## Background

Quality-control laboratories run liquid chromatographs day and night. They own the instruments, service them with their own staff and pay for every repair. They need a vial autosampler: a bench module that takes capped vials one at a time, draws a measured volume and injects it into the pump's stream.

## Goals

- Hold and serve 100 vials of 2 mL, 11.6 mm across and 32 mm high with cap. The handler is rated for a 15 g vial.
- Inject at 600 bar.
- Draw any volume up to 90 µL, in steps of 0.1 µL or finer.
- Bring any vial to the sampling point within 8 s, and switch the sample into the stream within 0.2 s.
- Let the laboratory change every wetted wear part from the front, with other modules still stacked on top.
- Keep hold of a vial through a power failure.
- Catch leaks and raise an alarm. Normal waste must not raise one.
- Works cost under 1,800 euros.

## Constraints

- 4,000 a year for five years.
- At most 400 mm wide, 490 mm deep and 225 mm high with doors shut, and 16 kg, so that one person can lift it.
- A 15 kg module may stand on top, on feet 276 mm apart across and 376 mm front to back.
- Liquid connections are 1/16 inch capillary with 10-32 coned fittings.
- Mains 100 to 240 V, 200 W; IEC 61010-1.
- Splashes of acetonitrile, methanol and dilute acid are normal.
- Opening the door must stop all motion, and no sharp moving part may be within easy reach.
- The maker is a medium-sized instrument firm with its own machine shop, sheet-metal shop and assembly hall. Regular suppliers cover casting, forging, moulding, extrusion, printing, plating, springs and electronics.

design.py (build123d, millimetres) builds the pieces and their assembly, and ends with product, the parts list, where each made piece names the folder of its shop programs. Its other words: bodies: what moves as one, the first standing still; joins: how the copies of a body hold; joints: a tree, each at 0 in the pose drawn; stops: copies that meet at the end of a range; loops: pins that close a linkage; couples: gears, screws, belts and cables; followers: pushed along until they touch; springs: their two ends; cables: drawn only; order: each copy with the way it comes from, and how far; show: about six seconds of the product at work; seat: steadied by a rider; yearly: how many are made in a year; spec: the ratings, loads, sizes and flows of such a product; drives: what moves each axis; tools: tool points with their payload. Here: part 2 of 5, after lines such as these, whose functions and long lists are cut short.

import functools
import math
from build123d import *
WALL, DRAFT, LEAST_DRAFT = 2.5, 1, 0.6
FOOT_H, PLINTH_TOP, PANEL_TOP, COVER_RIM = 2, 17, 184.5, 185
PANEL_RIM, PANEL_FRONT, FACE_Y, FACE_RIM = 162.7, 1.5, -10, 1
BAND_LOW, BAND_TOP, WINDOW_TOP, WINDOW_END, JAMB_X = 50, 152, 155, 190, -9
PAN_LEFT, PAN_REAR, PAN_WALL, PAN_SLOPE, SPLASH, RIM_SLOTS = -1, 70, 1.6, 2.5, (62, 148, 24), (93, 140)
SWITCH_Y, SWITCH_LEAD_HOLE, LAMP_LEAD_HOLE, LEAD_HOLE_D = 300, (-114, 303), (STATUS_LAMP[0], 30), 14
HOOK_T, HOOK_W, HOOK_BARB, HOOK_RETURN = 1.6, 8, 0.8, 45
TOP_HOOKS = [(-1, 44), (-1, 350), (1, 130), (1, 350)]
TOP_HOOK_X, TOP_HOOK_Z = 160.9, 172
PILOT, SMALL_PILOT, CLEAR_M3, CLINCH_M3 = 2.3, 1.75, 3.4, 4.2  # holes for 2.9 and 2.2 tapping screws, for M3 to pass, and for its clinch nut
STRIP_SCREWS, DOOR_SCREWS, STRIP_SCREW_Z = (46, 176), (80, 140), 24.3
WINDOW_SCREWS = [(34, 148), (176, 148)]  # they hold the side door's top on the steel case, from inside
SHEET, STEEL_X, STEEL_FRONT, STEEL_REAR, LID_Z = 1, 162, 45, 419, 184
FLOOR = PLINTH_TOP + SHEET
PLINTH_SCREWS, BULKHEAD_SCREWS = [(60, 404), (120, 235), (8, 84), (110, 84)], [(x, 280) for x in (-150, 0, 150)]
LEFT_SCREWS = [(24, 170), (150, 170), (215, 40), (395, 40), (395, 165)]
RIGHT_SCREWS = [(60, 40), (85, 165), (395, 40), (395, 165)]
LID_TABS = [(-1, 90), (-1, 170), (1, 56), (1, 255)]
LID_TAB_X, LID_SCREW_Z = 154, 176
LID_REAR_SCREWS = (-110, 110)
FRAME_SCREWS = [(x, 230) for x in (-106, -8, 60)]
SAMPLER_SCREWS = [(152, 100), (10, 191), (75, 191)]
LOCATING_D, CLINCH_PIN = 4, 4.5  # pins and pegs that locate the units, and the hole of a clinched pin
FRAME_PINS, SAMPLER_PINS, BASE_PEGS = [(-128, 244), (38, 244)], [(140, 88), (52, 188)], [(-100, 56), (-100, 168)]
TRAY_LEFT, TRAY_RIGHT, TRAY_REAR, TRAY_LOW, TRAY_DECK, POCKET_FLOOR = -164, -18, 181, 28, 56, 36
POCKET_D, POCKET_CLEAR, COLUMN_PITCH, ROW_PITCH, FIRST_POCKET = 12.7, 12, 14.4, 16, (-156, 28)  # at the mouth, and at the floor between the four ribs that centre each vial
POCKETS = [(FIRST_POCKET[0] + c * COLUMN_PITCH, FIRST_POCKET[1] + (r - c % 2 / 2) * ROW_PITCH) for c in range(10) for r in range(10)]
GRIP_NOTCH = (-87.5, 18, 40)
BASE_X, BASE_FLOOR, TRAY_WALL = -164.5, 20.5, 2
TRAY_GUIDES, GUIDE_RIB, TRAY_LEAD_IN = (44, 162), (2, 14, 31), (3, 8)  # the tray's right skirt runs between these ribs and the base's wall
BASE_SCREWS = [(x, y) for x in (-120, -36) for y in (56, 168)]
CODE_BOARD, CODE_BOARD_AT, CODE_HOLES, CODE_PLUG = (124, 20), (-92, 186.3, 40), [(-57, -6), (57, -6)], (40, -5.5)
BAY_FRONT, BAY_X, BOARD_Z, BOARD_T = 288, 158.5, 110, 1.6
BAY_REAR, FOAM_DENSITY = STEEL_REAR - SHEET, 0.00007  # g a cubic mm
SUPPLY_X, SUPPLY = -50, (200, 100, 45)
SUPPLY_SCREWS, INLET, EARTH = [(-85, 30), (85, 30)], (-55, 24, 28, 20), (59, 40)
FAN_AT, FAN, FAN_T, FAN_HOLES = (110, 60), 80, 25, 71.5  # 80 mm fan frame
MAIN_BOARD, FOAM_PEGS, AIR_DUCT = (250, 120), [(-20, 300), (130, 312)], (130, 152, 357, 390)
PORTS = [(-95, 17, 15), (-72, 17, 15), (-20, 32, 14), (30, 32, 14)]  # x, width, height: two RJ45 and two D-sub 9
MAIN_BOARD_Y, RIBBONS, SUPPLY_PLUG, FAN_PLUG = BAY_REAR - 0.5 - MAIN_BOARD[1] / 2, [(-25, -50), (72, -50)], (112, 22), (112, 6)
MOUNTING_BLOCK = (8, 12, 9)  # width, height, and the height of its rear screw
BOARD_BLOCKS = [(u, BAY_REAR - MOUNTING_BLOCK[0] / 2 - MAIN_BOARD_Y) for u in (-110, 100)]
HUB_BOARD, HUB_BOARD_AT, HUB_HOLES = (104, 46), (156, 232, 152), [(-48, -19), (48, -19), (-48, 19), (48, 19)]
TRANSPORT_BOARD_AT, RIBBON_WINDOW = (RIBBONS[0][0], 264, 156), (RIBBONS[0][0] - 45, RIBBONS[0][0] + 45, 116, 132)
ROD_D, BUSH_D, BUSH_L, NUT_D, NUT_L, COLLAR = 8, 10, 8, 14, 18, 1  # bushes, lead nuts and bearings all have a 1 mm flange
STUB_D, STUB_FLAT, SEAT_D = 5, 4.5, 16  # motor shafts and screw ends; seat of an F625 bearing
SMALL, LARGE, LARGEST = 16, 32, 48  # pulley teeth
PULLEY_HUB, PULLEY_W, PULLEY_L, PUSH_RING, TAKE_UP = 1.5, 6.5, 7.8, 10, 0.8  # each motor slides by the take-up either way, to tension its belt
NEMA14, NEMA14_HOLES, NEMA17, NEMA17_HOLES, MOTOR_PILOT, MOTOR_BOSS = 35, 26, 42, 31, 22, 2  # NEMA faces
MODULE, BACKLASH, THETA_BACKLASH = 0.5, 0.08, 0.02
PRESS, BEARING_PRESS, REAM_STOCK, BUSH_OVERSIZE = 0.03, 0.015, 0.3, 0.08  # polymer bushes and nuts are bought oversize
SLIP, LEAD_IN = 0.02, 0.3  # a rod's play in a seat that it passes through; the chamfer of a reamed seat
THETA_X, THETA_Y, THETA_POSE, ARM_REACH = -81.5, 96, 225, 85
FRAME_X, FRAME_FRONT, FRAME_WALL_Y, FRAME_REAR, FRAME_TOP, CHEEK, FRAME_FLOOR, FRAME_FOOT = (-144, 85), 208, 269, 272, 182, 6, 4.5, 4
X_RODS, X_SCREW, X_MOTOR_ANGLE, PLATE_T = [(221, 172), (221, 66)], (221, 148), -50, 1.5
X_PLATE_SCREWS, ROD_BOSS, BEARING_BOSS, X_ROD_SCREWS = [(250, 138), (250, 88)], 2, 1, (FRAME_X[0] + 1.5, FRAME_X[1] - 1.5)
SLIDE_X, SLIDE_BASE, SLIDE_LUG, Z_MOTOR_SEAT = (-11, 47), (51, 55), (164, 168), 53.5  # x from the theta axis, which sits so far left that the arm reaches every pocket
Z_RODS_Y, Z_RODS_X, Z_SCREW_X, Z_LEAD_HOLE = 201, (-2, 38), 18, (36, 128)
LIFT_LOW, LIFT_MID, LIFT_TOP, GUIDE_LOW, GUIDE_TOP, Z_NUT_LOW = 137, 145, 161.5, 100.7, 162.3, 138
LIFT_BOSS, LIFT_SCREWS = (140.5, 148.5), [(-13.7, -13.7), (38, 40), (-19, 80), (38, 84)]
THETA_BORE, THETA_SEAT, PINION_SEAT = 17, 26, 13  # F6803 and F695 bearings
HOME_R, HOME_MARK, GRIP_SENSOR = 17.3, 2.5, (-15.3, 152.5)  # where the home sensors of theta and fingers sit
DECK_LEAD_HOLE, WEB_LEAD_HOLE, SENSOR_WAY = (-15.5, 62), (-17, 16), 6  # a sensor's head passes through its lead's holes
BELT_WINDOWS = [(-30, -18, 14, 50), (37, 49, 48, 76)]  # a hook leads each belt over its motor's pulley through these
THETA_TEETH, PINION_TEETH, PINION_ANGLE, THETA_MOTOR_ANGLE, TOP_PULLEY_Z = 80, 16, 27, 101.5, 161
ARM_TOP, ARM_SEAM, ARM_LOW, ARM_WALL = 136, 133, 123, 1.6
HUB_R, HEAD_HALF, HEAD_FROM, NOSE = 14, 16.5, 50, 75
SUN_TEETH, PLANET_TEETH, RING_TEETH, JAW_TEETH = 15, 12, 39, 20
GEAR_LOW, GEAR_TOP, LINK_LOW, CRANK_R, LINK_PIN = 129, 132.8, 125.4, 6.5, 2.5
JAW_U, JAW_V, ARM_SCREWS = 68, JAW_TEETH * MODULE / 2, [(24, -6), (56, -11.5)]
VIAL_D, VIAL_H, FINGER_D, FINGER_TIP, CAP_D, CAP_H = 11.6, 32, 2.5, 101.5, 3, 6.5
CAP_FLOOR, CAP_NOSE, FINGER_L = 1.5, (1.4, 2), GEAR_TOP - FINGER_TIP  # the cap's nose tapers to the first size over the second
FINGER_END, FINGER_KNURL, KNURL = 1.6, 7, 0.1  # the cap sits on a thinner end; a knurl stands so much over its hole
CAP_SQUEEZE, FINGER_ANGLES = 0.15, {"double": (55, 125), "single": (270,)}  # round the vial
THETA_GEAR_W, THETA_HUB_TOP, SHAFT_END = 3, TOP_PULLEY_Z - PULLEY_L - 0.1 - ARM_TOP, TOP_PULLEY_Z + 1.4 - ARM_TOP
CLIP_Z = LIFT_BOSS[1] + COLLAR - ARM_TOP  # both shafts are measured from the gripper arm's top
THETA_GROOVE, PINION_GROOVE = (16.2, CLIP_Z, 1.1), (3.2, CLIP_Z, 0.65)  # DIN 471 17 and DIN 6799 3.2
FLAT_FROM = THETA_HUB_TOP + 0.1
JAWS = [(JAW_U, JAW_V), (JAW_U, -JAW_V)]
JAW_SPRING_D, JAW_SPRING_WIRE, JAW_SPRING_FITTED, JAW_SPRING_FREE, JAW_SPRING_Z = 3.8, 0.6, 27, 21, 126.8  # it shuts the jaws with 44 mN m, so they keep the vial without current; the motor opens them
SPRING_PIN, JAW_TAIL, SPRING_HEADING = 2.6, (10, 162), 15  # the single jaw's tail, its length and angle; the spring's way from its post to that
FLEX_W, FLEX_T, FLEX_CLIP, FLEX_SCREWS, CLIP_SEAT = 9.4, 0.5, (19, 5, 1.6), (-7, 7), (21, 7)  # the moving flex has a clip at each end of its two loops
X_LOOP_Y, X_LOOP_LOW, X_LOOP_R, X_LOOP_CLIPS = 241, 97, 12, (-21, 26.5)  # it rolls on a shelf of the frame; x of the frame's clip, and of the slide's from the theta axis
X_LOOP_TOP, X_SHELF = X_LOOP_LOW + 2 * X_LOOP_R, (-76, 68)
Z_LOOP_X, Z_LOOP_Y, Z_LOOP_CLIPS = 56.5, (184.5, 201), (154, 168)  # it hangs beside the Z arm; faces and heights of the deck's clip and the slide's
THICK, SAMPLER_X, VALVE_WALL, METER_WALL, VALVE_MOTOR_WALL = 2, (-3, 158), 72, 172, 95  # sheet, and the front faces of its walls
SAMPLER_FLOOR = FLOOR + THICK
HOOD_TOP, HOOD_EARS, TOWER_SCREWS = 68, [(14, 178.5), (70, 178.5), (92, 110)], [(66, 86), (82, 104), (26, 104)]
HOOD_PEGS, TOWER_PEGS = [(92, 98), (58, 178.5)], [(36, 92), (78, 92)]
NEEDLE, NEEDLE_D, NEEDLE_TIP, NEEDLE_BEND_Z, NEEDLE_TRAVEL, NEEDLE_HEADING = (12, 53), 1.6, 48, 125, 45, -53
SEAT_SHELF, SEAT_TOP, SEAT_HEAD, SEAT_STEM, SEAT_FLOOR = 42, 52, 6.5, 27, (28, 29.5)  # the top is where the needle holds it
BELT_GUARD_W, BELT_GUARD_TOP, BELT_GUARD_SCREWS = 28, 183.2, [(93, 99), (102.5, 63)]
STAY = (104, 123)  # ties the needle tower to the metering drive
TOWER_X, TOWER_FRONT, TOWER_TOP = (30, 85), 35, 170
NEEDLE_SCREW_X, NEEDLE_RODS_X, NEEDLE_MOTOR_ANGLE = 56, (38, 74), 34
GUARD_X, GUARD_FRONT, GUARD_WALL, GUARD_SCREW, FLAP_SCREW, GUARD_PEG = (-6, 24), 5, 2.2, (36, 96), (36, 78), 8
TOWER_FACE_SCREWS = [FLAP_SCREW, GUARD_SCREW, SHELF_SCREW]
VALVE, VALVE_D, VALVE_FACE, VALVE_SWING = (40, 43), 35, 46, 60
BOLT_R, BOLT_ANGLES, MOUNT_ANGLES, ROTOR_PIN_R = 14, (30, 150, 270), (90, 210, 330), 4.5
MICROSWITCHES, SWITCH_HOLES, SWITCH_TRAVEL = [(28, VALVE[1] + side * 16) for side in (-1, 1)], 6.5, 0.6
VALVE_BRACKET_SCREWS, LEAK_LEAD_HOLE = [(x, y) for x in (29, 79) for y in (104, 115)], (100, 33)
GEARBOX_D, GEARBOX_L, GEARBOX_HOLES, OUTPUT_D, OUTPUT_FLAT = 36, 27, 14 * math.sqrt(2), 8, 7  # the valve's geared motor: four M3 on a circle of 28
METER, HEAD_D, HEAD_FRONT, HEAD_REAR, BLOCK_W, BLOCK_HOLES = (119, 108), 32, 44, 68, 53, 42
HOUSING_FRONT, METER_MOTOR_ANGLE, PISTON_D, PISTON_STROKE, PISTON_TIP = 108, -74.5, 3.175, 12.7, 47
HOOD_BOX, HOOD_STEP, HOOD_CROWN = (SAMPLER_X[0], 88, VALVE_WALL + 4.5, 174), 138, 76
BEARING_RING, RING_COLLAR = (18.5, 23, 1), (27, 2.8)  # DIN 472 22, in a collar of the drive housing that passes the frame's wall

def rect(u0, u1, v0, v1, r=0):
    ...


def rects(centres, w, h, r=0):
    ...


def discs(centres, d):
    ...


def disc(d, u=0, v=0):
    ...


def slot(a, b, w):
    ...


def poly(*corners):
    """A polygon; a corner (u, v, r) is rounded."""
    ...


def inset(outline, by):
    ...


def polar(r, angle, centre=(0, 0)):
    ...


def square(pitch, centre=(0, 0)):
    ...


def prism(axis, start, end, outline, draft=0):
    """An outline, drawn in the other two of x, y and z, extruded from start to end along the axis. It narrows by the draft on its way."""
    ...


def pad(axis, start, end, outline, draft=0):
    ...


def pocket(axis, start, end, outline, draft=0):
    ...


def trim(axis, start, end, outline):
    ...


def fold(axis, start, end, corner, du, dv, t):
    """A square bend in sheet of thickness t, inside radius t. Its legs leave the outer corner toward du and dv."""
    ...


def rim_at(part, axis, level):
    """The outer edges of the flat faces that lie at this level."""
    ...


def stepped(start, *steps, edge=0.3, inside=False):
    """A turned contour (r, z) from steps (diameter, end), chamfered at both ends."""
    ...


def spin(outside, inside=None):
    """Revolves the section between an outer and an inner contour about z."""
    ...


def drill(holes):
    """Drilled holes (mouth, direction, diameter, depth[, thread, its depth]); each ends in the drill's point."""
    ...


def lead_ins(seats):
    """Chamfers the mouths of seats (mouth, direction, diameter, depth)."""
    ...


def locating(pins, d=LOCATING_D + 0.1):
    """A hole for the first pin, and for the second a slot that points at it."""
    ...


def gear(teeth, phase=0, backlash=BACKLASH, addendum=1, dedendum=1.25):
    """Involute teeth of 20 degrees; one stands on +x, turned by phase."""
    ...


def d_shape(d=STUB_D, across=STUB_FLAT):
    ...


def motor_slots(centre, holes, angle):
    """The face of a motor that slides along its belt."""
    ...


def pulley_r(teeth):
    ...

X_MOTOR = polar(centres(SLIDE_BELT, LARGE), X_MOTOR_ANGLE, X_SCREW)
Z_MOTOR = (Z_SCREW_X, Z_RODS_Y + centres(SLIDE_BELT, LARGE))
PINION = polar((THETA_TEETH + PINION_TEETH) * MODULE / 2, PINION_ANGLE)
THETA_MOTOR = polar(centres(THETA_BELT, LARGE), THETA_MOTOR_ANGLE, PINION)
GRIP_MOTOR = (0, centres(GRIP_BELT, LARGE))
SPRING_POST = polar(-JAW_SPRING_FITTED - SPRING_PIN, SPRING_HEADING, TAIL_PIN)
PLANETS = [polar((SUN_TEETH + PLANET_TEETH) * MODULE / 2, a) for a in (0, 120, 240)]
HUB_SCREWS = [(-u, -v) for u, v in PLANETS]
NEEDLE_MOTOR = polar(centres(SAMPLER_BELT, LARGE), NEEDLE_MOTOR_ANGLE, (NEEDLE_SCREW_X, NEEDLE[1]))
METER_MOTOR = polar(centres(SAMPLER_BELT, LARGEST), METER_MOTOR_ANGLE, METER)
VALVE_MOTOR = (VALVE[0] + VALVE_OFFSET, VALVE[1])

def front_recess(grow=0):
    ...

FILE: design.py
def make_steel_case():
    """Floor, two sides and the rear, folded from one sheet."""
    t, inner = SHEET, STEEL_X - SHEET
    flat_x, flat_rear, flat_low = STEEL_X - 2 * t, STEEL_REAR - 2 * t, PLINTH_TOP + 2 * t
    side_end, eave = STEEL_REAR - 3.5, LID_Z - 2 * t
    left = poly((WINDOW_END + 3, flat_low), (side_end, flat_low), (side_end, eave), (4, eave), (4, WINDOW_TOP + 2, 2), (WINDOW_END + 3, WINDOW_TOP + 2, 2))
    left += [slot((y, z), (y, WINDOW_TOP + 8), 12) for y, z in WINDOW_SCREWS]
    right = rect(STEEL_FRONT, side_end, flat_low, eave)
    with BuildPart() as p:
        pad("z", PLINTH_TOP, FLOOR, rect(-flat_x, flat_x, STEEL_FRONT, side_end) + rect(1.5 - flat_x, flat_x - 1.5, side_end, flat_rear))
        for side, outline, start, screws in ((-1, left, WINDOW_END + 3, LEFT_SCREWS + WINDOW_SCREWS), (1, right, STEEL_FRONT, RIGHT_SCREWS)):
            fold("y", start, side_end, (side * STEEL_X, PLINTH_TOP), -side, 1, t)
            catches = rects([(y, TOP_HOOK_Z - 2.4) for s, y in TOP_HOOKS if s == side], HOOK_W + 1, 5)
            pad("x", side * inner, side * STEEL_X, outline - discs(screws, 3.2) - catches)
        for side, y in LID_TABS:
            fold("y", y - 8, y + 8, (side * STEEL_X, LID_Z), -side, -1, t)
            pad("z", LID_Z - t, LID_Z, rect(side * flat_x, side * (LID_TAB_X - 4), y - 8, y + 8) - disc(PILOT, side * LID_TAB_X, y))
        fold("x", 1.5 - flat_x, flat_x - 1.5, (STEEL_REAR, PLINTH_TOP), -1, 1, t)
        pad("y", BAY_REAR, STEEL_REAR, rect(1.5 - flat_x, flat_x - 1.5, flat_low, eave))
        pocket("z", PLINTH_TOP, FLOOR, discs(PLINTH_SCREWS + BULKHEAD_SCREWS + BASE_SCREWS, 3.2) + discs(sampler_nuts(), 8) + discs(FRAME_SCREWS + SAMPLER_SCREWS, 5.4) + discs(FOAM_PEGS, 14.2) + disc(LEAD_HOLE_D, *SWITCH_LEAD_HOLE))
        pocket("z", PLINTH_TOP, FLOOR, discs(FRAME_PINS + SAMPLER_PINS, CLINCH_PIN) + locating(BASE_PEGS))
        pocket("z", PLINTH_TOP, FLOOR, rect(PAN_LEFT + 3, flat_x - 10, STEEL_FRONT - 5, PAN_REAR + 0.2, 1))  # drips fall into the leak pan
        pocket("x", inner, STEEL_X, discs([(HUB_BOARD_AT[1] + u, HUB_BOARD_AT[2] + v) for u, v in HUB_HOLES], 4.2))
        inlets = rects([(-154, 332 + 30 * k) for k in range(3)], 5, 26, 1.5) + rects([(x + 7 * k, 305) for x in (-154, -100) for k in range(3)], 4, 18, 1.5)
        pocket("z", PLINTH_TOP, FLOOR, inlets)  # air comes in through the plinth's vents
        ports = [rects([(x, BOARD_Z + BOARD_T + h / 2 - 0.5)], w, h, 1) for x, w, h in PORTS]
        grille = rects([(FAN_AT[0] + 7 * k, FAN_AT[1]) for k in range(-4, 5)], 4, 56, 1.5)
        fixings = [(SUPPLY_X + u, FLOOR + v) for u, v in SUPPLY_SCREWS] + square(FAN_HOLES, FAN_AT) + [EARTH]
        inlet = rects([(SUPPLY_X + INLET[0], FLOOR + INLET[1])], INLET[2] + 1, INLET[3] + 1, 2)
        pocket("y", BAY_REAR, STEEL_REAR, grille + ports + inlet + discs(fixings, 4.5) + discs([(x, LID_SCREW_Z) for x in LID_REAR_SCREWS], PILOT))
        pocket("y", BAY_REAR, STEEL_REAR, discs([(x, BOARD_Z + BOARD_T + MOUNTING_BLOCK[2]) for x, _ in BOARD_BLOCKS], CLEAR_M3))
    return p.part


def make_lid():
    t, rear = SHEET, STEEL_REAR + SHEET
    hooks = rects([(side * STEEL_X, y) for side, y in TOP_HOOKS], 8, HOOK_W + 2)
    with BuildPart() as p:
        pad("z", LID_Z, LID_Z + t, rect(-STEEL_X, STEEL_X, WALL + 0.3, rear - 2 * t) - front_recess(1.5) - hooks - discs([(side * LID_TAB_X, y) for side, y in LID_TABS], 3.2))
        fold("x", -STEEL_X, STEEL_X, (rear, LID_Z + t), -1, -1, t)
        pad("y", STEEL_REAR, rear, rect(-STEEL_X, STEEL_X, LID_SCREW_Z - 5, LID_Z - t) - discs([(x, LID_SCREW_Z) for x in LID_REAR_SCREWS], 3.2))
        pocket("z", LID_Z, LID_Z + t, disc(LEAD_HOLE_D, *LAMP_LEAD_HOLE))
    return p.part


def make_bulkhead():
    """Shields the electronics bay and holds its foam back; the ribbons and the air pass through it."""
    t, half, face = SHEET, HUB_BOARD_AT[0] - 0.5, BAY_FRONT - SHEET
    ways = rects([(u, BOARD_Z + 18) for u, _ in RIBBONS], 88, 20, 3) + rects([(-140 + 8 * k, BOARD_Z + 22) for k in range(8)], 4, 30, 1.5)
    with BuildPart() as p:
        pad("z", FLOOR, FLOOR + t, rect(-half, half, face - 12, face - t) - discs(BULKHEAD_SCREWS, 3.2))
        fold("x", -half, half, (BAY_FRONT, FLOOR), -1, 1, t)
        pad("y", face, BAY_FRONT, rect(-half, half, FLOOR + 2 * t, LID_Z - 0.5) - ways)
    return p.part


def make_lower_foam():
    """Expanded polypropylene over the supply: it carries the main board and ducts the air to the fan."""
    w, d, h = SUPPLY
    with BuildPart() as p:
        pad("z", BOARD_Z, FLOOR, rect(-BAY_X, BAY_X, BAY_FRONT, BAY_REAR - 0.3, 5), DRAFT)
        pocket("z", FLOOR, FLOOR + h + 12, rect(-BAY_X - 2, SUPPLY_X + w / 2 + 16, BAY_REAR - d - 4, BAY_REAR + 3, 4), DRAFT)
        pocket("z", FLOOR, FAN_AT[1] + FAN / 2 + 1, rect(FAN_AT[0] - FAN / 2 - 12, BAY_X + 2, BAY_REAR - FAN_T - 40, BAY_REAR + 3, 4), DRAFT)
        pocket("z", FLOOR, FLOOR + h, rect(-BAY_X - 6, -80, BAY_FRONT + 6, BAY_REAR - d + 8, 4), DRAFT)
        pocket("z", BOARD_Z, FAN_AT[1], rect(*AIR_DUCT, 4), DRAFT)
        for y0, y1 in ((BAY_FRONT + 11, BAY_FRONT + 28), (BAY_REAR - 64, BAY_REAR + 3)):  # room for the leads of the board's plugs
            pocket("z", BOARD_Z, BOARD_Z - 4, rect(6 - MAIN_BOARD[0] / 2, MAIN_BOARD[0] / 2 - 6, y0, y1, 4), DRAFT)
        pad("z", FLOOR, FLOOR - 6, discs(FOAM_PEGS, 14), 3)
    return p.part


def make_upper_foam():
    w, d = MAIN_BOARD
    with BuildPart() as p:
        pad("z", BOARD_Z, LID_Z, rect(-BAY_X, BAY_X, BAY_FRONT, BAY_REAR - 0.3, 5), DRAFT)
        pocket("z", BOARD_Z, BOARD_Z + BOARD_T, rect(-w / 2 - 0.3, w / 2 + 0.3, BAY_REAR - d - 0.8, BAY_REAR + 3))
        pocket("z", BOARD_Z, BOARD_Z + 40, rect(4 - w / 2, w / 2 - 4, BAY_FRONT - 6, BAY_REAR + 6, 4), DRAFT)
        pocket("z", BOARD_Z, BOARD_Z + 34, rect(w / 2 - 12, *AIR_DUCT[1:], 4), DRAFT)
    return p.part


# ---------------------------------------------------------------- Tray
def guide_notch():
    """The base's guide ribs pass the tray's rear wall here."""
    return rect(TRAY_RIGHT - TRAY_WALL - GUIDE_RIB[0] - 1, TRAY_RIGHT - TRAY_WALL, TRAY_REAR - 5, TRAY_REAR + 1)


def vial_pocket():
    """Its mouth is z = 0."""
    crest = POCKET_CLEAR / 2 + (TRAY_DECK - POCKET_FLOOR) * math.tan(math.radians(LEAST_DRAFT))
    ribs = [Rot(0, 0, a) * poly((crest, 0), (crest + 0.5, -2), (crest + 0.5, 2)) for a in range(45, 360, 90)]
    with BuildPart() as p:
        pad("z", 0, POCKET_FLOOR - TRAY_DECK, disc(POCKET_D) - ribs, LEAST_DRAFT)
        Cone(POCKET_D / 2 - 0.65, POCKET_D / 2 + 0.55, 1.2, align=(Align.CENTER, Align.CENTER, Align.MAX))
    return p.part


def make_tray():
    """Its code is a printed label on the rear face."""
    wall, left, right, low, ledge, guard = TRAY_WALL, -166, -11, 19, 49, 69
    tube_d, one_pocket = POCKET_D + 2.1, vial_pocket()
    drains = [(x + 0.62 * COLUMN_PITCH, y) for k, (x, y) in enumerate(POCKETS[:-10]) if k % 10 not in (0, 9)]
    with BuildPart() as p:
        pad("z", TRAY_LOW, TRAY_DECK, rect(TRAY_LEFT, TRAY_RIGHT, 1.2, TRAY_REAR, 1.5), LEAST_DRAFT)
        pad("z", low, ledge, rect(left, right, FACE_Y, 2.6, 1), LEAST_DRAFT)
        chamfer(p.edges().filter_by(Axis.X).filter_by_position(Axis.Z, ledge - 0.1, ledge + 0.1).sort_by(Axis.Y)[0], 0.5)
        pad("z", ledge, guard, rect(TRAY_LEFT + 0.4, right - 0.4, 0, 2.3), LEAST_DRAFT)
        pocket("z", low, ledge - wall, rect(left + wall, right - wall, FACE_Y + wall, 4), LEAST_DRAFT)
        pocket("z", TRAY_LOW, TRAY_DECK - wall, rect(TRAY_LEFT + wall, TRAY_RIGHT - wall, 2.4, TRAY_REAR - wall - 0.7), LEAST_DRAFT)
        pocket("y", FACE_Y - 1, FACE_Y + 3, disc(GRIP_NOTCH[2], *GRIP_NOTCH[:2]))
        pad("z", TRAY_DECK - wall, POCKET_FLOOR - 1.5, discs(POCKETS, tube_d), LEAST_DRAFT)
        with Locations(*[(x, y, TRAY_DECK) for x, y in POCKETS]):
            add(one_pocket, mode=Mode.SUBTRACT)
        pocket("z", TRAY_LOW, GUIDE_RIB[2] + 0.5, guide_notch(), LEAST_DRAFT)
        pocket("z", TRAY_DECK, TRAY_DECK - wall, discs(drains, 2.5))
    return p.part


def make_tray_base():
    right, front, wall_top = -5, 4, 52
    board_x, board_y, board_z = CODE_BOARD_AT
    screws = [(y, STRIP_SCREW_Z) for y in STRIP_SCREWS + DOOR_SCREWS]
    skirt, (rib_w, rib_l, rib_top) = TRAY_RIGHT - TRAY_WALL - 0.1, GUIDE_RIB
    side = poly((TRAY_RIGHT, front + TRAY_LEAD_IN[1]), (TRAY_RIGHT + TRAY_LEAD_IN[0], front), (right, front), (right, board_y), (TRAY_RIGHT, board_y))
    with BuildPart() as p:
        pad("z", FLOOR, BASE_FLOOR, rect(BASE_X, right - 0.5, front, board_y), DRAFT)
        pad("z", BASE_FLOOR, 25, rect(BASE_X + 1, TRAY_RIGHT + 1, front + 0.1, front + WALL), DRAFT)
        pad("z", BASE_FLOOR, TRAY_LOW, rect(BASE_X + 0.1, BASE_X + 3, front + 0.1, TRAY_REAR + 1) + rect(TRAY_RIGHT - 2.5, TRAY_RIGHT + 1, front + 0.1, TRAY_REAR + 1), LEAST_DRAFT)
        pad("z", FLOOR, wall_top, side, LEAST_DRAFT)
        pocket("z", FLOOR, wall_top - WALL, inset(side, WALL), LEAST_DRAFT)
        for y in TRAY_GUIDES:
            pad("z", BASE_FLOOR, TRAY_LOW, rect(skirt - rib_w - 0.2, skirt + 1, y - 0.5, y + rib_l + 0.5), LEAST_DRAFT)
            pad("z", TRAY_LOW, rib_top, poly((skirt - rib_w, y), (skirt - rib_w + 0.8, y), (skirt, y + 6), (skirt, y + rib_l), (skirt - rib_w, y + rib_l)), LEAST_DRAFT)
            pocket("z", FLOOR, TRAY_LOW - 2, rect(skirt - 0.3, TRAY_RIGHT + 0.3, y + 1.5, y + rib_l - 1.5), LEAST_DRAFT)
        pad("z", FLOOR, PLINTH_TOP - 0.5, discs(BASE_PEGS, LOCATING_D), DRAFT)
        pad("z", BASE_FLOOR, 31, rect(BASE_X + 0.1, TRAY_RIGHT + 1, TRAY_REAR + 0.1, TRAY_REAR + 2.6), LEAST_DRAFT)  # the tray's stop
        pad("z", BASE_FLOOR, TRAY_LOW, rects([(BASE_X + 5, y) for y, _ in screws], 9.8, 6.4), LEAST_DRAFT)
        pad("x", BASE_X, BASE_X + 1, discs(screws, 6))
        pocket("x", BASE_X, BASE_X + 8.5, discs(screws, PILOT))
        posts = [(board_x + u, board_z + v) for u, v in CODE_HOLES]
        pad("z", BASE_FLOOR, posts[0][1] + 3.5, rects([(x, board_y - 2.5) for x, _ in posts], 5.5, 4.6), LEAST_DRAFT)
        pad("y", board_y, board_y - 1, discs(posts, 4.6))
        pocket("y", board_y, board_y - 5, discs(posts, SMALL_PILOT))
        pocket("z", FLOOR, BASE_FLOOR, discs(BASE_SCREWS, 3.2) + slot((-90, 70), (-90, 140), 22))
    return p.part


# ---------------------------------------------------------------- Pulleys
def pulley_teeth(teeth):
    r = pulley_r(teeth)
    return disc(2 * r) - discs([polar(r - 0.15, k * 360 / teeth) for k in range(teeth)], 1.2)


def shaft_grip():
    return d_shape(STUB_D - 0.09, STUB_FLAT - 0.09)


def make_motor_pulley():
    with BuildPart() as p:
        pad("z", 1, 0, disc(2 * pulley_r(SMALL) + 2.6))
        pad("z", 1, 1.5 + PULLEY_W, pulley_teeth(SMALL))
        pocket("z", 0, 1.5 + PULLEY_W, shaft_grip())
    return p.part


def driven_pulley(teeth):
    rim, hub_d = PULLEY_HUB + PULLEY_W, 8
    with BuildPart() as p:
        pad("z", rim, rim + 1, disc(2 * pulley_r(teeth) + 2.6))
        pad("z", rim, PULLEY_HUB, pulley_teeth(teeth))
        pocket("z", PULLEY_HUB, rim - 1.8, disc(2 * pulley_r(teeth) - 5), DRAFT)
        pad("z", rim - 1.8, 0, disc(hub_d + 0.6), DRAFT)
        pocket("z", 0, rim + 1, shaft_grip())
        pocket("z", rim + 1, PULLEY_L, disc(PUSH_RING + 0.8), 3)
        pocket("z", rim + 1, rim, rect(-pulley_r(teeth) - 3, -pulley_r(teeth) - 0.1, -2, 2))  # mark for a home sensor
    return p.part


def make_pulley():
    return driven_pulley(LARGE)


def make_metering_pulley():
    return driven_pulley(LARGEST)


# ---------------------------------------------------------------- Transport: X
def x_motor_window():
    return rects([X_MOTOR], NEMA14 + 1.6, NEMA14 + 1.6, 2)


def x_plate_slots():
    """The belt is tensioned by these, from inside the frame."""
    return Sketch() + [slot(polar(-TAKE_UP, X_MOTOR_ANGLE, c), polar(TAKE_UP, X_MOTOR_ANGLE, c), CLEAR_M3) for c in X_PLATE_SCREWS]


def transport_board_holes():
    return [(TRANSPORT_BOARD_AT[0] + u, TRANSPORT_BOARD_AT[2] + v) for u, v in HUB_HOLES]


def lower_rod_slot():
    """The lower rod finds its height from the slide, and its set screws then press it on the slot's rear face."""
    y, z = X_RODS[1]
    return rect(y - ROD_D / 2 - 0.3, y + ROD_D / 2, z - ROD_D / 2 - 0.5, z + ROD_D / 2 + 0.5, 1)


X_BEARINGS = (FRAME_X[0] - BEARING_BOSS, FRAME_X[1])  # the faces under their flanges
FRAME_SEATS = [seat for x, face, way in zip(FRAME_X, X_BEARINGS, (1, -1))
               for seat in (((x - way * ROD_BOSS, *X_RODS[0]), (way, 0, 0), ROD_D + SLIP, CHEEK + ROD_BOSS + 2), ((face, *X_SCREW), (way, 0, 0), SEAT_D - BEARING_PRESS, CHEEK + BEARING_BOSS + 2))]
FRAME_CLIP_HOLES = [((X_LOOP_CLIPS[0], X_LOOP_Y + v, X_LOOP_LOW), (0, 0, -1), SMALL_PILOT + 0.1, 4) for v in FLEX_SCREWS]
ROD_SCREW_HOLES = [((x, FRAME_FRONT, z), (0, 1, 0), 2.5, 13, 3, 11.5) for x in X_ROD_SCREWS for _, z in X_RODS]


def transport_casting():
    left, right = FRAME_X
    floor = FRAME_FLOOR
    with BuildPart() as p:
        pad("y", FRAME_REAR, FRAME_FRONT, rect(left - 3, right + 3, FLOOR - 3, FRAME_TOP), LEAST_DRAFT)
        trim("y", FRAME_REAR, FRAME_FRONT, rect(left, right, FLOOR, FRAME_TOP + 1))
        pocket("y", FRAME_FRONT, FRAME_WALL_Y, rect(left + CHEEK - 1.1, right - CHEEK + 1.1, FLOOR + floor - 1.1, FRAME_TOP + 9, 3), DRAFT)
        pocket("x", left, right, rect(FRAME_FRONT - 5, FRAME_FRONT + 4, 82, 138, 3))
        pad("x", left + 1, left + CHEEK, Sketch() + [rect(y - 4.5, FRAME_WALL_Y + 1, z - 4.5, z + 4.5) for y, z in X_PLATE_SCREWS])  # level seats for the motor plate's screws
        pocket("x", left, left + CHEEK + 1, x_motor_window() + x_plate_slots())
        pad("x", left, X_BEARINGS[0], disc(SEAT_D + 3, *X_SCREW), 3)
        pocket("y", FRAME_WALL_Y, FRAME_REAR, rect(*RIBBON_WINDOW, 5))  # way for the ribbon
        pad("z", FLOOR, FLOOR + FRAME_FOOT, Sketch() + [slot((x, y), (x, y + 12), 10) for x, y in FRAME_SCREWS])  # level seats for the screws
        pad("y", FRAME_WALL_Y, X_LOOP_Y - 6, rect(*X_SHELF, X_LOOP_LOW - 3.2, X_LOOP_LOW + 0.18), LEAST_DRAFT)  # the flex rolls on this shelf
        pad("y", FRAME_WALL_Y, X_LOOP_Y - CLIP_SEAT[0] / 2, rects([(X_LOOP_CLIPS[0], X_LOOP_LOW - 1.7)], CLIP_SEAT[1] + 1, 3), LEAST_DRAFT)
        pad("y", FRAME_WALL_Y, X_LOOP_Y - CLIP_SEAT[0] / 2, rects([(X_LOOP_CLIPS[0], X_LOOP_LOW - 0.5)], FLEX_CLIP[1], 1))
        pad("y", FRAME_WALL_Y, TRANSPORT_BOARD_AT[1], discs(transport_board_holes(), 7.5), 3)
        for x, out in zip(FRAME_X, (-1, 1)):
            pad("x", x, x + out * ROD_BOSS, Sketch() + [rect(FRAME_FRONT + 0.5, y + 7.5, z - 7.5, z + 7.5, 2) for y, z in X_RODS], 3)
        pocket("x", left - ROD_BOSS, right + ROD_BOSS, lower_rod_slot())
        pocket("z", FLOOR, FLOOR + floor + 1, locating(FRAME_PINS))
    return p.part


def make_transport_frame():
    left, right = FRAME_X
    with BuildPart() as p:
        add(transport_casting())
        pocket("z", FLOOR, FLOOR + FRAME_FLOOR, discs(FRAME_SCREWS, 4.5))
        pocket("x", left - ROD_BOSS, right + ROD_BOSS, disc(ROD_D + SLIP, *X_RODS[0]) + disc(SEAT_D - BEARING_PRESS, *X_SCREW))
        lead_ins(FRAME_SEATS)
        drill(ROD_SCREW_HOLES + FRAME_CLIP_HOLES)
        pocket("y", TRANSPORT_BOARD_AT[1], FRAME_REAR, discs(transport_board_holes(), 3))
    return p.part

def make_x_motor_plate():
    """Tapped for the two screws that hold it on the frame."""
    outline = rect(X_MOTOR[0] - 19, X_MOTOR[0] + 19, X_PLATE_SCREWS[1][1] - 6, X_PLATE_SCREWS[0][1] + 6, 4) - disc(MOTOR_PILOT + 0.2, *X_MOTOR) - discs(square(NEMA14_HOLES, X_MOTOR), CLEAR_M3) - discs(X_PLATE_SCREWS, 3)
    with BuildPart() as p:
        pad("z", 0, PLATE_T, Pos(-X_MOTOR[0], -X_MOTOR[1]) * outline)
    return p.part


def guide_bore(axis, ends, middle, places, seat_d=BUSH_D, seats=True):
    """A bore with a seat for a bush or nut at each end; the core pins meet at the middle."""
    for end in ends:
        pocket(axis, end, middle, discs(places, seat_d - REAM_STOCK), LEAST_DRAFT)
        if seats:
            pocket(axis, end, end + math.copysign(BUSH_L - COLLAR, middle - end), discs(places, seat_d))


def z_seats(rod_d=ROD_D - REAM_STOCK, bearing_d=SEAT_D - REAM_STOCK):
    return discs([(x, Z_RODS_Y) for x in Z_RODS_X], rod_d) + disc(bearing_d, Z_SCREW_X, Z_RODS_Y)


Z_ROD_SEATS = (ROD_D - PRESS, ROD_D + SLIP)  # the rods slip through the lug, and are pressed only into the base
SLIDE_SEATS = [((x, *c), (way, 0, 0), d, BUSH_L - COLLAR) for x, way in zip(SLIDE_X, (1, -1)) for c, d in ((X_RODS[0], BUSH_D), (X_RODS[1], BUSH_D), (X_SCREW, NUT_D))]
SLIDE_SEATS += [((Z_SCREW_X, Z_RODS_Y, z), (0, 0, way), SEAT_D - PRESS, 5) for z, way in ((SLIDE_BASE[0], 1), (SLIDE_LUG[1], -1))]


Z_LOOP_BAR = (Z_LOOP_Y[1], Z_LOOP_Y[1] + 5, Z_LOOP_CLIPS[1] - CLIP_SEAT[1] / 2, Z_LOOP_CLIPS[1] + CLIP_SEAT[1] / 2)
SLIDE_CLIP_HOLES = [((X_LOOP_CLIPS[1], X_LOOP_Y + v, X_LOOP_TOP), (0, 0, -1), SMALL_PILOT, 5.5) for v in FLEX_SCREWS]
SLIDE_CLIP_HOLES += [((Z_LOOP_X + u, Z_LOOP_Y[1], Z_LOOP_CLIPS[1]), (0, 1, 0), SMALL_PILOT, 5.5) for u in FLEX_SCREWS]


def z_motor_land():
    return rects([Z_MOTOR], NEMA14 - 1, NEMA14 - 3.4, 2)


def clip_shelf():
    return rects([(X_LOOP_CLIPS[1], X_LOOP_Y)], *CLIP_SEAT[::-1])


def make_x_slide(machined=True):
    middle = Z_SCREW_X
    front, web, rear = Z_RODS_Y - 10.3, (Z_RODS_Y + 10.8, Z_RODS_Y + 14.6), Z_MOTOR[1] + 19
    screw = (Z_SCREW_X, Z_RODS_Y)
    profile = poly((front, SLIDE_BASE[0]), (rear, SLIDE_BASE[0]), (rear, Z_MOTOR_SEAT - 0.1), (X_SCREW[0] + 7, Z_MOTOR_SEAT - 0.1), (X_SCREW[0] + 2, SLIDE_BASE[1]),
                   (web[1], SLIDE_BASE[1]), (web[1], X_RODS[0][1]), (web[0] + 1.6, X_RODS[0][1]), (web[0], SLIDE_LUG[1]), (front, SLIDE_LUG[1]),
                   (front, SLIDE_LUG[0]), (web[0], SLIDE_LUG[0], 1), (web[0], SLIDE_BASE[1], 1), (front, SLIDE_BASE[1]))
    with BuildPart() as p:
        for end in SLIDE_X:
            pad("x", middle, end, profile, LEAST_DRAFT)
            pad("x", middle, end, discs(X_RODS, 16), LEAST_DRAFT)
            pad("x", middle, end, disc(19.6, *X_SCREW), LEAST_DRAFT)
            pad("x", middle, end, rects([(web[1] + 0.5, z) for _, z in X_RODS], 4, 13.8) + rects([(web[1] + 0.5, X_SCREW[1])], 4, 17.6), LEAST_DRAFT)
        pad("x", middle - 1.25, middle + 1.25, rect(web[1] - 1, X_SCREW[0] + 6, X_RODS[1][1], X_SCREW[1]))  # rib
        # A shelf and a bar for the flex's clips; the shelf keeps clear of the X motor
        pad("x", middle, X_LOOP_CLIPS[1] + CLIP_SEAT[1] / 2, rect(web[1] - 1, z_motor_land().bounding_box().min.Y, X_LOOP_TOP - 4, X_LOOP_TOP), LEAST_DRAFT)
        pad("z", X_LOOP_TOP - 4, X_LOOP_TOP, clip_shelf())
        pad("x", SLIDE_X[1], Z_LOOP_X + CLIP_SEAT[0] / 2, rect(*Z_LOOP_BAR), LEAST_DRAFT)
        pad("x", SLIDE_X[1], Z_LOOP_X + CLIP_SEAT[0] / 2, rects([(Z_LOOP_Y[1] + 0.5, Z_LOOP_CLIPS[1])], 1, FLEX_CLIP[1]))
        guide_bore("x", SLIDE_X, middle, X_RODS, BUSH_D, machined)
        guide_bore("x", SLIDE_X, middle, [X_SCREW], NUT_D, machined)
        if machined:
            pocket("y", web[0], web[1], disc(SENSOR_WAY, *Z_LEAD_HOLE))
            drill(SLIDE_CLIP_HOLES)
        for face, inward in ((SLIDE_BASE[0], 1), (SLIDE_LUG[1], -1)):  # level lands for the bearings' flanges
            pad("z", face, face + inward, disc(19, *screw))
        for (low, high), rod_d in zip((SLIDE_BASE, SLIDE_LUG), Z_ROD_SEATS):
            pocket("z", low - 1, high + 1, z_seats(rod_d, SEAT_D - PRESS) if machined else z_seats())
        if machined:
            lead_ins(SLIDE_SEATS)
        pad("z", SLIDE_BASE[0], Z_MOTOR_SEAT, z_motor_land())
        pocket("z", SLIDE_BASE[0], SLIDE_BASE[1], motor_slots(Z_MOTOR, NEMA14_HOLES, 90))
    return p.part


# ---------------------------------------------------------------- Transport: Z, about the theta axis
def z_arm_plan():
    return poly((-23.5, -23.5, 23), (42.5, -23.5, 14), (42.5, 94, 3), (-23.5, 94, 3))


ARM_SEATS = [((x, Z_RODS_Y - THETA_Y, z), (0, 0, way), BUSH_D, BUSH_L - COLLAR) for x in Z_RODS_X for z, way in ((GUIDE_LOW, 1), (GUIDE_TOP, -1))]
ARM_SEATS += [((Z_SCREW_X, Z_RODS_Y - THETA_Y, Z_NUT_LOW), (0, 0, 1), NUT_D, BUSH_L - COLLAR)]
ARM_SEATS += [((*c, z), (0, 0, way), d - PRESS, 9) for c, d in (((0, 0), THETA_SEAT), (PINION, PINION_SEAT)) for z, way in zip(LIFT_BOSS, (1, -1))]


def make_z_arm(machined=True):
    wall, guides_y, under = 2, Z_RODS_Y - THETA_Y, PRESS if machined else REAM_STOCK
    rods, nut = [(x, guides_y) for x in Z_RODS_X], [(Z_SCREW_X, guides_y)]
    with BuildPart() as p:
        for end, floor in ((LIFT_TOP, LIFT_MID + 1.2), (LIFT_LOW, LIFT_MID - 1.2)):
            pad("z", LIFT_MID, end, z_arm_plan(), LEAST_DRAFT)
            pocket("z", end, floor, inset(z_arm_plan(), wall), LEAST_DRAFT)
        for end in LIFT_BOSS:
            pad("z", LIFT_MID, end, disc(THETA_SEAT + 4) + disc(PINION_SEAT + 4.5, *PINION), DRAFT)
        pocket("z", *LIFT_BOSS, disc(THETA_SEAT - under) + disc(PINION_SEAT - under, *PINION))
        pad("z", LIFT_MID, LIFT_TOP, discs(LIFT_SCREWS, 6.2), LEAST_DRAFT)
        pocket("z", LIFT_TOP, LIFT_MID + 1.2, discs(LIFT_SCREWS, PILOT + 0.1), LEAST_DRAFT)
        keys = discs(square(NEMA14_HOLES, GRIP_MOTOR) + square(NEMA14_HOLES, THETA_MOTOR), 6.5)  # the motors' screws go in through these
        pocket("z", LIFT_MID + 1.2, LIFT_MID - 1.2, keys + disc(SENSOR_WAY, *WEB_LEAD_HOLE))
        pocket("z", LIFT_TOP, LIFT_MID + 5, Sketch() + [rect(*window) for window in BELT_WINDOWS], DRAFT)
        pad("z", LIFT_MID, GRIP_SENSOR[1] + 2, rect(GRIP_SENSOR[0] - 2.4, GRIP_SENSOR[0] + 0.08, -3.5, 3.5), LEAST_DRAFT)
        for end in (LIFT_TOP, LIFT_LOW - 6):  # flag for the Z home sensor
            pad("z", LIFT_MID, end, rect(Z_SCREW_X + 7, Z_RODS_X[1] - 2, guides_y + 5.5, guides_y + 7.5), LEAST_DRAFT)
        webs = rects([(x, 96) for x in (*Z_RODS_X, Z_SCREW_X)], 3, 6)
        for guide_end, nut_end, web_end in ((GUIDE_TOP, LIFT_TOP, LIFT_TOP), (GUIDE_LOW, Z_NUT_LOW, LIFT_LOW + 1)):
            pad("z", LIFT_MID, guide_end, discs(rods, 15.6), LEAST_DRAFT)
            pad("z", LIFT_MID, nut_end, discs(nut, 19), LEAST_DRAFT)
            pad("z", LIFT_MID, web_end, webs, LEAST_DRAFT)
        pad("z", LIFT_MID, GUIDE_LOW + 3, rect(*Z_RODS_X, guides_y - 13, guides_y - 10) + rects([(x, guides_y - 9.5) for x in Z_RODS_X], 3, 7), LEAST_DRAFT)  # skirt between the guides
        guide_bore("z", (GUIDE_LOW, GUIDE_TOP), LIFT_MID, rods, BUSH_D, machined)
        pocket("z", Z_NUT_LOW, LIFT_MID, discs(nut, NUT_D if machined else NUT_D - REAM_STOCK))
        pocket("z", LIFT_TOP, LIFT_MID, discs(nut, NUT_D), LEAST_DRAFT)
        if machined:
            lead_ins(ARM_SEATS)
    return p.part


def make_motor_deck():
    """Carries the theta and finger motors, and covers their belts; a wing is folded down for the flex's clip."""
    t, face, (left, right) = PLATE_T, Z_LOOP_Y[0] - THETA_Y, (Z_LOOP_X + side * CLIP_SEAT[0] / 2 for side in (-1, 1))
    clip_z = Z_LOOP_CLIPS[0] - LIFT_TOP
    motors = motor_slots(GRIP_MOTOR, NEMA14_HOLES, 90) + motor_slots(THETA_MOTOR, NEMA14_HOLES, THETA_MOTOR_ANGLE)
    holes = motors + discs(LIFT_SCREWS, CLEAR_M3) + discs([(0, 0), PINION], PUSH_RING + 1.5) + disc(SENSOR_WAY + 2, *DECK_LEAD_HOLE)
    with BuildPart() as p:
        pad("z", 0, t, z_arm_plan() + rect(left - 5, right, face - 9, face - 2 * t) - holes)
        fold("x", left, right, (face, t), -1, -1, t)
        pad("y", face - t, face, rect(left, right, clip_z - CLIP_SEAT[1] / 2, -t) - discs([(Z_LOOP_X + u, clip_z) for u in FLEX_SCREWS], SMALL_PILOT))
    return p.part


# ---------------------------------------------------------------- Transport: theta
THETA_GEAR = (stepped(0, ((THETA_TEETH + 2) * MODULE, THETA_GEAR_W), (THETA_BORE + 2, LIFT_BOSS[0] - COLLAR - ARM_TOP), (THETA_BORE, CLIP_Z + 2.3), (8, THETA_HUB_TOP), edge=0.2),
              stepped(0, (5.1, THETA_HUB_TOP), edge=0.2, inside=True))
HUB_SCREW_HOLES, PLANET_PIN_HOLES = [((*c, 0), (0, 0, 1), 1.6, 4.6, 2, 3.8) for c in HUB_SCREWS], [((*c, 0), (0, 0, 1), 2, 4) for c in PLANETS]
THETA_PINION = (stepped(0.5, ((PINION_TEETH + 2) * MODULE, THETA_GEAR_W), (6.4, LIFT_BOSS[0] - COLLAR - ARM_TOP), (STUB_D, SHAFT_END), edge=0.2), None)
SUN_SHAFT = (stepped(GEAR_LOW - ARM_TOP, ((SUN_TEETH + 2) * MODULE, -0.1), (STUB_D, SHAFT_END), edge=0.2), None)


def groove(d, z, width):
    pocket("z", z, z + width, disc(d + 4) - disc(d))


def make_theta_gear():
    """The wheel and its hollow spindle in one."""
    with BuildPart() as p:
        spin(*THETA_GEAR)
        trim("z", 0, THETA_HUB_TOP, gear(THETA_TEETH, backlash=THETA_BACKLASH, addendum=1.02))
        groove(*THETA_GROOVE)
        pocket("z", 0, THETA_GEAR_W, disc(HOME_MARK, HOME_R))
        drill(HUB_SCREW_HOLES + PLANET_PIN_HOLES)
    return p.part


def pinion_shaft(contour, teeth, backlash):
    with BuildPart() as p:
        spin(*contour)
        trim("z", -10, 30, gear(teeth, backlash=backlash, addendum=1.02))
        pocket("z", FLAT_FROM, 30, rect(STUB_FLAT - STUB_D / 2, STUB_D, -STUB_D, STUB_D))
    return p.part


def make_theta_pinion():
    with BuildPart() as p:
        add(pinion_shaft(THETA_PINION, PINION_TEETH, THETA_BACKLASH))
        groove(*PINION_GROOVE)
    return p.part


def make_sun_shaft():
    return pinion_shaft(SUN_SHAFT, SUN_TEETH, BACKLASH)


# ---------------------------------------------------------------- Gripper: x runs from the theta axis to the vial
FINGERS = {jaw: [polar((VIAL_D + CAP_D) / 2 - CAP_SQUEEZE, a, (ARM_REACH, 0)) for a in angles] for jaw, angles in FINGER_ANGLES.items()}


def arm_plan():
    flare = HEAD_FROM - 2 * (HEAD_HALF - HUB_R)
    return disc(2 * HUB_R) + poly((0, -HUB_R), (flare, -HUB_R), (HEAD_FROM, -HEAD_HALF), (NOSE, -HEAD_HALF, 4), (NOSE, HEAD_HALF, 4), (HEAD_FROM, HEAD_HALF), (flare, HUB_R), (0, HUB_R))


def make_gripper_arm():
    with BuildPart() as p:
        pad("z", ARM_SEAM, ARM_TOP, arm_plan(), 3)
        pad("z", ARM_SEAM, ARM_LOW + 4, discs(ARM_SCREWS, 5), DRAFT)
        pad("z", ARM_SEAM, ARM_LOW + 4, rect(15, 45, -1, 0.8), DRAFT)  # rib
        pad("z", ARM_SEAM, GEAR_LOW, disc(4.4, *SPRING_POST), DRAFT)
        pad("z", GEAR_LOW, LINK_LOW - 0.6, disc(SPRING_PIN, *SPRING_POST))
        pocket("z", ARM_LOW + 4, ARM_SEAM, discs(ARM_SCREWS, SMALL_PILOT))
        pocket("z", ARM_SEAM, ARM_TOP, disc(9) + discs(PLANETS, 2) + discs(HUB_SCREWS, 2.2))
        pocket("z", ARM_SEAM, ARM_TOP - 1, discs(JAWS, 3.05))
    return p.part


def make_gripper_cover():
    floor, web = ARM_LOW + ARM_WALL, GEAR_LOW - 1.7
    with BuildPart() as p:
        pad("z", ARM_SEAM, ARM_LOW, arm_plan(), DRAFT)
        fillet(rim_at(p, "z", ARM_LOW), 1.2)
        pocket("z", ARM_SEAM, floor, inset(arm_plan(), ARM_WALL), DRAFT)
        pocket("z", ARM_SEAM, GEAR_LOW - 0.2, rect(NOSE - 4.5, NOSE + 1, -14, 14), DRAFT)
        pad("z", floor, web - 0.1, disc(6), DRAFT)
        pad("z", floor, GEAR_LOW - 0.1, discs(JAWS, 5.6), DRAFT)
        pad("z", floor, ARM_LOW + 4, discs(ARM_SCREWS, 7.4), DRAFT)
        pocket("z", GEAR_LOW, floor, disc(3.15) + discs(JAWS, 3.05))
        pocket("z", ARM_LOW, ARM_LOW + 2.2, discs(ARM_SCREWS, 4.6))
        pocket("z", ARM_LOW, ARM_SEAM, discs(ARM_SCREWS, 2.4))
    return p.part


def make_planet():
    with BuildPart() as p:
        pad("z", 0, GEAR_TOP - GEAR_LOW, gear(PLANET_TEETH, 180 / PLANET_TEETH) - disc(2.1))
    return p.part


def make_ring_gear():
    """Its crank pin works the link."""
    with BuildPart() as p:
        pad("z", -1.7, GEAR_TOP - GEAR_LOW, disc(23.8), LEAST_DRAFT)
        pocket("z", -0.15, GEAR_TOP - GEAR_LOW, gear(RING_TEETH, 180 / RING_TEETH, -BACKLASH, 1.25, 0.75))
        pad("z", -1.7, LINK_LOW - 0.6 - GEAR_LOW, disc(3) + disc(LINK_PIN, 0, CRANK_R))
    return p.part


def make_jaw_link():
    eyes = [(0, 0), (math.hypot(JAW_U, JAW_V), 0)]
    with BuildPart() as p:
        pad("z", 0, PLATE_T, slot(*eyes, 3.5) + discs(eyes, LINK_PIN + 3.2) - discs(eyes, LINK_PIN + 0.2))
    return p.part


def jaw(pivot, fingers, phase):
    """A gear about its pivot, and a lever out to the fingers."""
    tips, top, boss = [(u - pivot[0], v - pivot[1]) for u, v in fingers], GEAR_TOP - GEAR_LOW, ARM_LOW - 2 - GEAR_LOW
    with BuildPart() as p:
        pad("z", 0, top, gear(JAW_TEETH, phase))
        pad("z", 0, top, slot((0, 0), max(tips), 5), LEAST_DRAFT)
        for end in (top, boss):
            pad("z", 0, end, discs(tips, 5.8), LEAST_DRAFT)
        pocket("z", boss, top, disc(3.1) + discs(tips, FINGER_D - KNURL))
    return p.part


def make_double_jaw():
    with BuildPart() as p:
        add(jaw(JAWS[0], FINGERS["double"], 0))
        pad("z", 0, GEAR_TOP - GEAR_LOW, slot((0, 4), (0, CRANK_R), 4.2), LEAST_DRAFT)
        pad("z", 0, -1.7, disc(3.9, 0, CRANK_R))
        pad("z", 0, LINK_LOW - 0.6 - GEAR_LOW, disc(LINK_PIN, 0, CRANK_R))
    return p.part


def make_single_jaw():
    with BuildPart() as p:
        add(jaw(JAWS[1], FINGERS["single"], 180 / JAW_TEETH))
        pad("z", 0, GEAR_TOP - GEAR_LOW, slot(polar(4, JAW_TAIL[1]), polar(*JAW_TAIL), 3.2), LEAST_DRAFT)
        pad("z", 0, LINK_LOW - 0.6 - GEAR_LOW, disc(SPRING_PIN, *polar(*JAW_TAIL)))
    return p.part


def make_jaw_spring():
    """Hooked on the arm's post and the single jaw's pin."""
    return coil_spring(JAW_SPRING_D, JAW_SPRING_WIRE, JAW_SPRING_FITTED)


FINGER = (stepped(0, (FINGER_END, CAP_H - CAP_FLOOR), (FINGER_D, FINGER_L), edge=0.25), None)


def make_finger():
    """Its upper end is knurled."""
    with BuildPart() as p:
        spin(*FINGER)
    return p.part


def make_finger_cap():
    with BuildPart() as p:
        spin([(CAP_NOSE[0] / 2, 0), (CAP_D / 2, CAP_NOSE[1]), (CAP_D / 2, CAP_H)])
        pocket("z", CAP_FLOOR, CAP_H, disc(FINGER_END - 0.2))
    return p.part


# ---------------------------------------------------------------- Sampling unit: frame
def valve_holes(angles):
    return [polar(BOLT_R, a, VALVE) for a in angles]


def block_holes(centre=(0, 0)):
    return [(centre[0] + side * BLOCK_HOLES / 2, centre[1]) for side in (-1, 1)]


def switch_holes():
    return [(x + side * SWITCH_HOLES / 2, z) for x, z in MICROSWITCHES for side in (-1, 1)]


def sampler_nuts():
    """The clinch nuts (x, y) under its floor."""
    return HOOD_EARS + VALVE_BRACKET_SCREWS


def make_sampler_frame():
    """A floor with a front wall for the valve, a shelf for the seat and a rear wall for the metering drive."""
    t, (left, right) = THICK, SAMPLER_X
    low, front, rear, split = FLOOR + 2 * t, VALVE_WALL + 2 * t, METER_WALL - t, 92
    shelf, saddle = SEAT_SHELF - 2 * t, METER[1] - HEAD_D / 2
    floor = poly((left, front), (right, front), (right, rear), (split, rear), (split, rear - 2), (split - 3, rear - 2), (split - 3, 197, 3), (left, 197, 3))
    wall = poly((left, low), (right, low), (right, saddle, 3), (split - 2, saddle, 3), (split - 2, HOOD_TOP - 1), (22, HOOD_TOP - 1, 2), (22, shelf - 2), (17, shelf - 2), (17, shelf), (left, shelf))
    back = poly((split, low), (right, low), (right, METER[1] + HEAD_D / 2 + 2, 6), (split, METER[1] + HEAD_D / 2 + 2, 3))
    with BuildPart() as p:
        pad("z", FLOOR, FLOOR + t, floor - discs(SAMPLER_SCREWS, 4.5) - discs(sampler_nuts(), CLINCH_M3) - discs(PLINTH_SCREWS[2:], 7) - locating(SAMPLER_PINS) - locating(HOOD_PEGS))
        fold("x", left, right, (VALVE_WALL, FLOOR), 1, 1, t)
        pad("y", VALVE_WALL, VALVE_WALL + t, wall - disc(22.1, *VALVE) - discs(valve_holes(MOUNT_ANGLES), CLEAR_M3) - discs(switch_holes(), 2) - disc(LEAD_HOLE_D, *LEAK_LEAD_HOLE))
        fold("x", left, 17, (VALVE_WALL + t, SEAT_SHELF), -1, -1, t)
        pad("z", SEAT_SHELF - t, SEAT_SHELF, poly((left, VALVE_WALL - t), (left, 42, 3), (20.5, 42, 3), (20.5, 64), (17, 68), (17, VALVE_WALL - t)) - disc(10, *NEEDLE))
        fold("x", split, right, (METER_WALL + t, FLOOR), -1, 1, t)
        pad("y", METER_WALL, METER_WALL + t, back - disc(RING_COLLAR[0] + 1, *METER) - discs(block_holes(METER), 5.5) - motor_slots(METER_MOTOR, NEMA17_HOLES, METER_MOTOR_ANGLE))
    return p.part


def make_valve_bracket():
    """Holds the valve's geared motor."""
    t, left, right, top = THICK, 23.5, 84, VALVE[1] + GEARBOX_D / 2 + 1
    low, foot_end = SAMPLER_FLOOR + 2 * t, VALVE_MOTOR_WALL + GEARBOX_L
    wall = poly((left, low), (right, low), (right, 50, 3), (right - 10, top, 3), (left + 14, top, 3), (left, 48, 3))
    with BuildPart() as p:
        pad("z", SAMPLER_FLOOR, SAMPLER_FLOOR + t, rect(left, right, VALVE_MOTOR_WALL + 2 * t, foot_end) - discs(VALVE_BRACKET_SCREWS, CLEAR_M3))
        fold("x", left, right, (VALVE_MOTOR_WALL, SAMPLER_FLOOR), 1, 1, t)
        pad("y", VALVE_MOTOR_WALL, VALVE_MOTOR_WALL + t, wall - disc(MOTOR_PILOT + 0.2, *VALVE_MOTOR) - discs(square(GEARBOX_HOLES, VALVE_MOTOR), CLEAR_M3))
    return p.part


def hood_window():
    return rect(HOOD_STEP + 2, HOOD_BOX[3] - 7, 54, 63, 4)


def hood_room(wall=2.2):
    x0, x1, y0, y1 = HOOD_BOX
    return [*prism("z", SAMPLER_FLOOR, HOOD_TOP - wall, rect(x0 + wall, x1 - wall, y0 - 5, y1 - wall, 3), DRAFT),
            *prism("z", HOOD_TOP - wall, HOOD_CROWN - wall, rect(x0 + 5 + wall, x1 - 30 - wall, HOOD_STEP + wall, y1 - 5 - wall, 4), 10),
            *prism("z", SAMPLER_FLOOR, SAMPLER_FLOOR + 22, rect(x1 - 6, x1 + 2, 140, 160) + rect(24, 44, y1 - 6, y1 + 2), 2)]  # ways for the leads


def hood_casting():
    """The stepped casting beside the tray: it covers the valve's drive and carries the needle tower."""
    x0, x1, y0, y1 = HOOD_BOX
    wall, ear = 2.2, SAMPLER_FLOOR + 4
    with BuildPart() as p:
        pad("z", SAMPLER_FLOOR, HOOD_TOP, rect(x0, x1, y0, y1, 5), DRAFT)
        fillet(rim_at(p, "z", HOOD_TOP), 2)
        pad("z", HOOD_TOP, HOOD_CROWN, rect(x0 + 5, x1 - 30, HOOD_STEP, y1 - 5, 6), 10)
        fillet(rim_at(p, "z", HOOD_CROWN), 2)
        pad("z", SAMPLER_FLOOR, ear, Sketch() + [slot(c, (min(c[0], x1 - 3), min(c[1], y1 - 3)), 8) for c in HOOD_EARS + HOOD_PEGS], 2)
        pad("z", SAMPLER_FLOOR, FLOOR + 0.2, discs(HOOD_PEGS, LOCATING_D), 2)
        pad("z", HOOD_TOP, HOOD_TOP + THICK, discs(TOWER_PEGS, LOCATING_D), 2)
        add(hood_room(), mode=Mode.SUBTRACT)
        pad("z", HOOD_TOP - wall, HOOD_TOP - 7, discs(TOWER_SCREWS, 7.5), 3)
        pocket("x", x0 - 1, x0 + 5, hood_window())
        pocket("z", SAMPLER_FLOOR, ear, discs(HOOD_EARS, CLEAR_M3))
    return p.part


def make_sampler_hood():
    with BuildPart() as p:
        add(hood_casting())
        pocket("z", HOOD_TOP, HOOD_TOP - 7, discs(TOWER_SCREWS, 3))
    return p.part


# ---------------------------------------------------------------- Needle drive
NEEDLE_RODS, NEEDLE_SCREW = [(x, NEEDLE[1]) for x in NEEDLE_RODS_X], (NEEDLE_SCREW_X, NEEDLE[1])


def make_needle_tower():
    """The front plate, folded back below onto the hood and above out to the motor."""
    t, (left, right) = THICK, TOWER_X
    start, (mx, my), half = TOWER_FRONT + 2 * t, NEEDLE_MOTOR, NEMA17 / 2 + 1
    seats = lambda rod_d: discs(NEEDLE_RODS, rod_d + SLIP) + disc(SEAT_D - BEARING_PRESS, *NEEDLE_SCREW)
    foot = poly((left, start), (right, start), (right, 70), (right + 2, 74), (right + 2, 110, 3), (20, 110, 3), (20, 96, 3), (left, 86))
    roof = poly((left, start), (right, start), (right, start + 4), (mx + half, my - half, 4), (mx + half, my + half, 4),
                (STAY[0] + 7, my + half), (STAY[0] + 7, STAY[1] + 6, 3), (mx - half, STAY[1] + 6, 3), (mx - half, my + half), (72, 66), (left, 66, 3))
    with BuildPart() as p:
        pad("y", TOWER_FRONT, TOWER_FRONT + t, rect(left, right, HOOD_TOP + 2 * t, TOWER_TOP - 2 * t) - discs(TOWER_FACE_SCREWS, CLINCH_M3) - discs([(x + GUARD_PEG, z) for x, z in (GUARD_SCREW, FLAP_SCREW)], 3.2))
        fold("x", left, right, (TOWER_FRONT, HOOD_TOP), 1, 1, t)
        pad("z", HOOD_TOP, HOOD_TOP + t, foot - seats(STUB_D) - discs(TOWER_SCREWS, CLEAR_M3) - locating(TOWER_PEGS))
        fold("x", left, right, (TOWER_FRONT, TOWER_TOP), 1, -1, t)
        pad("z", TOWER_TOP - t, TOWER_TOP, roof - seats(ROD_D) - motor_slots(NEEDLE_MOTOR, NEMA17_HOLES, NEEDLE_MOTOR_ANGLE) - disc(4.5, *STAY) - discs(BELT_GUARD_SCREWS, CLINCH_M3))
    return p.part
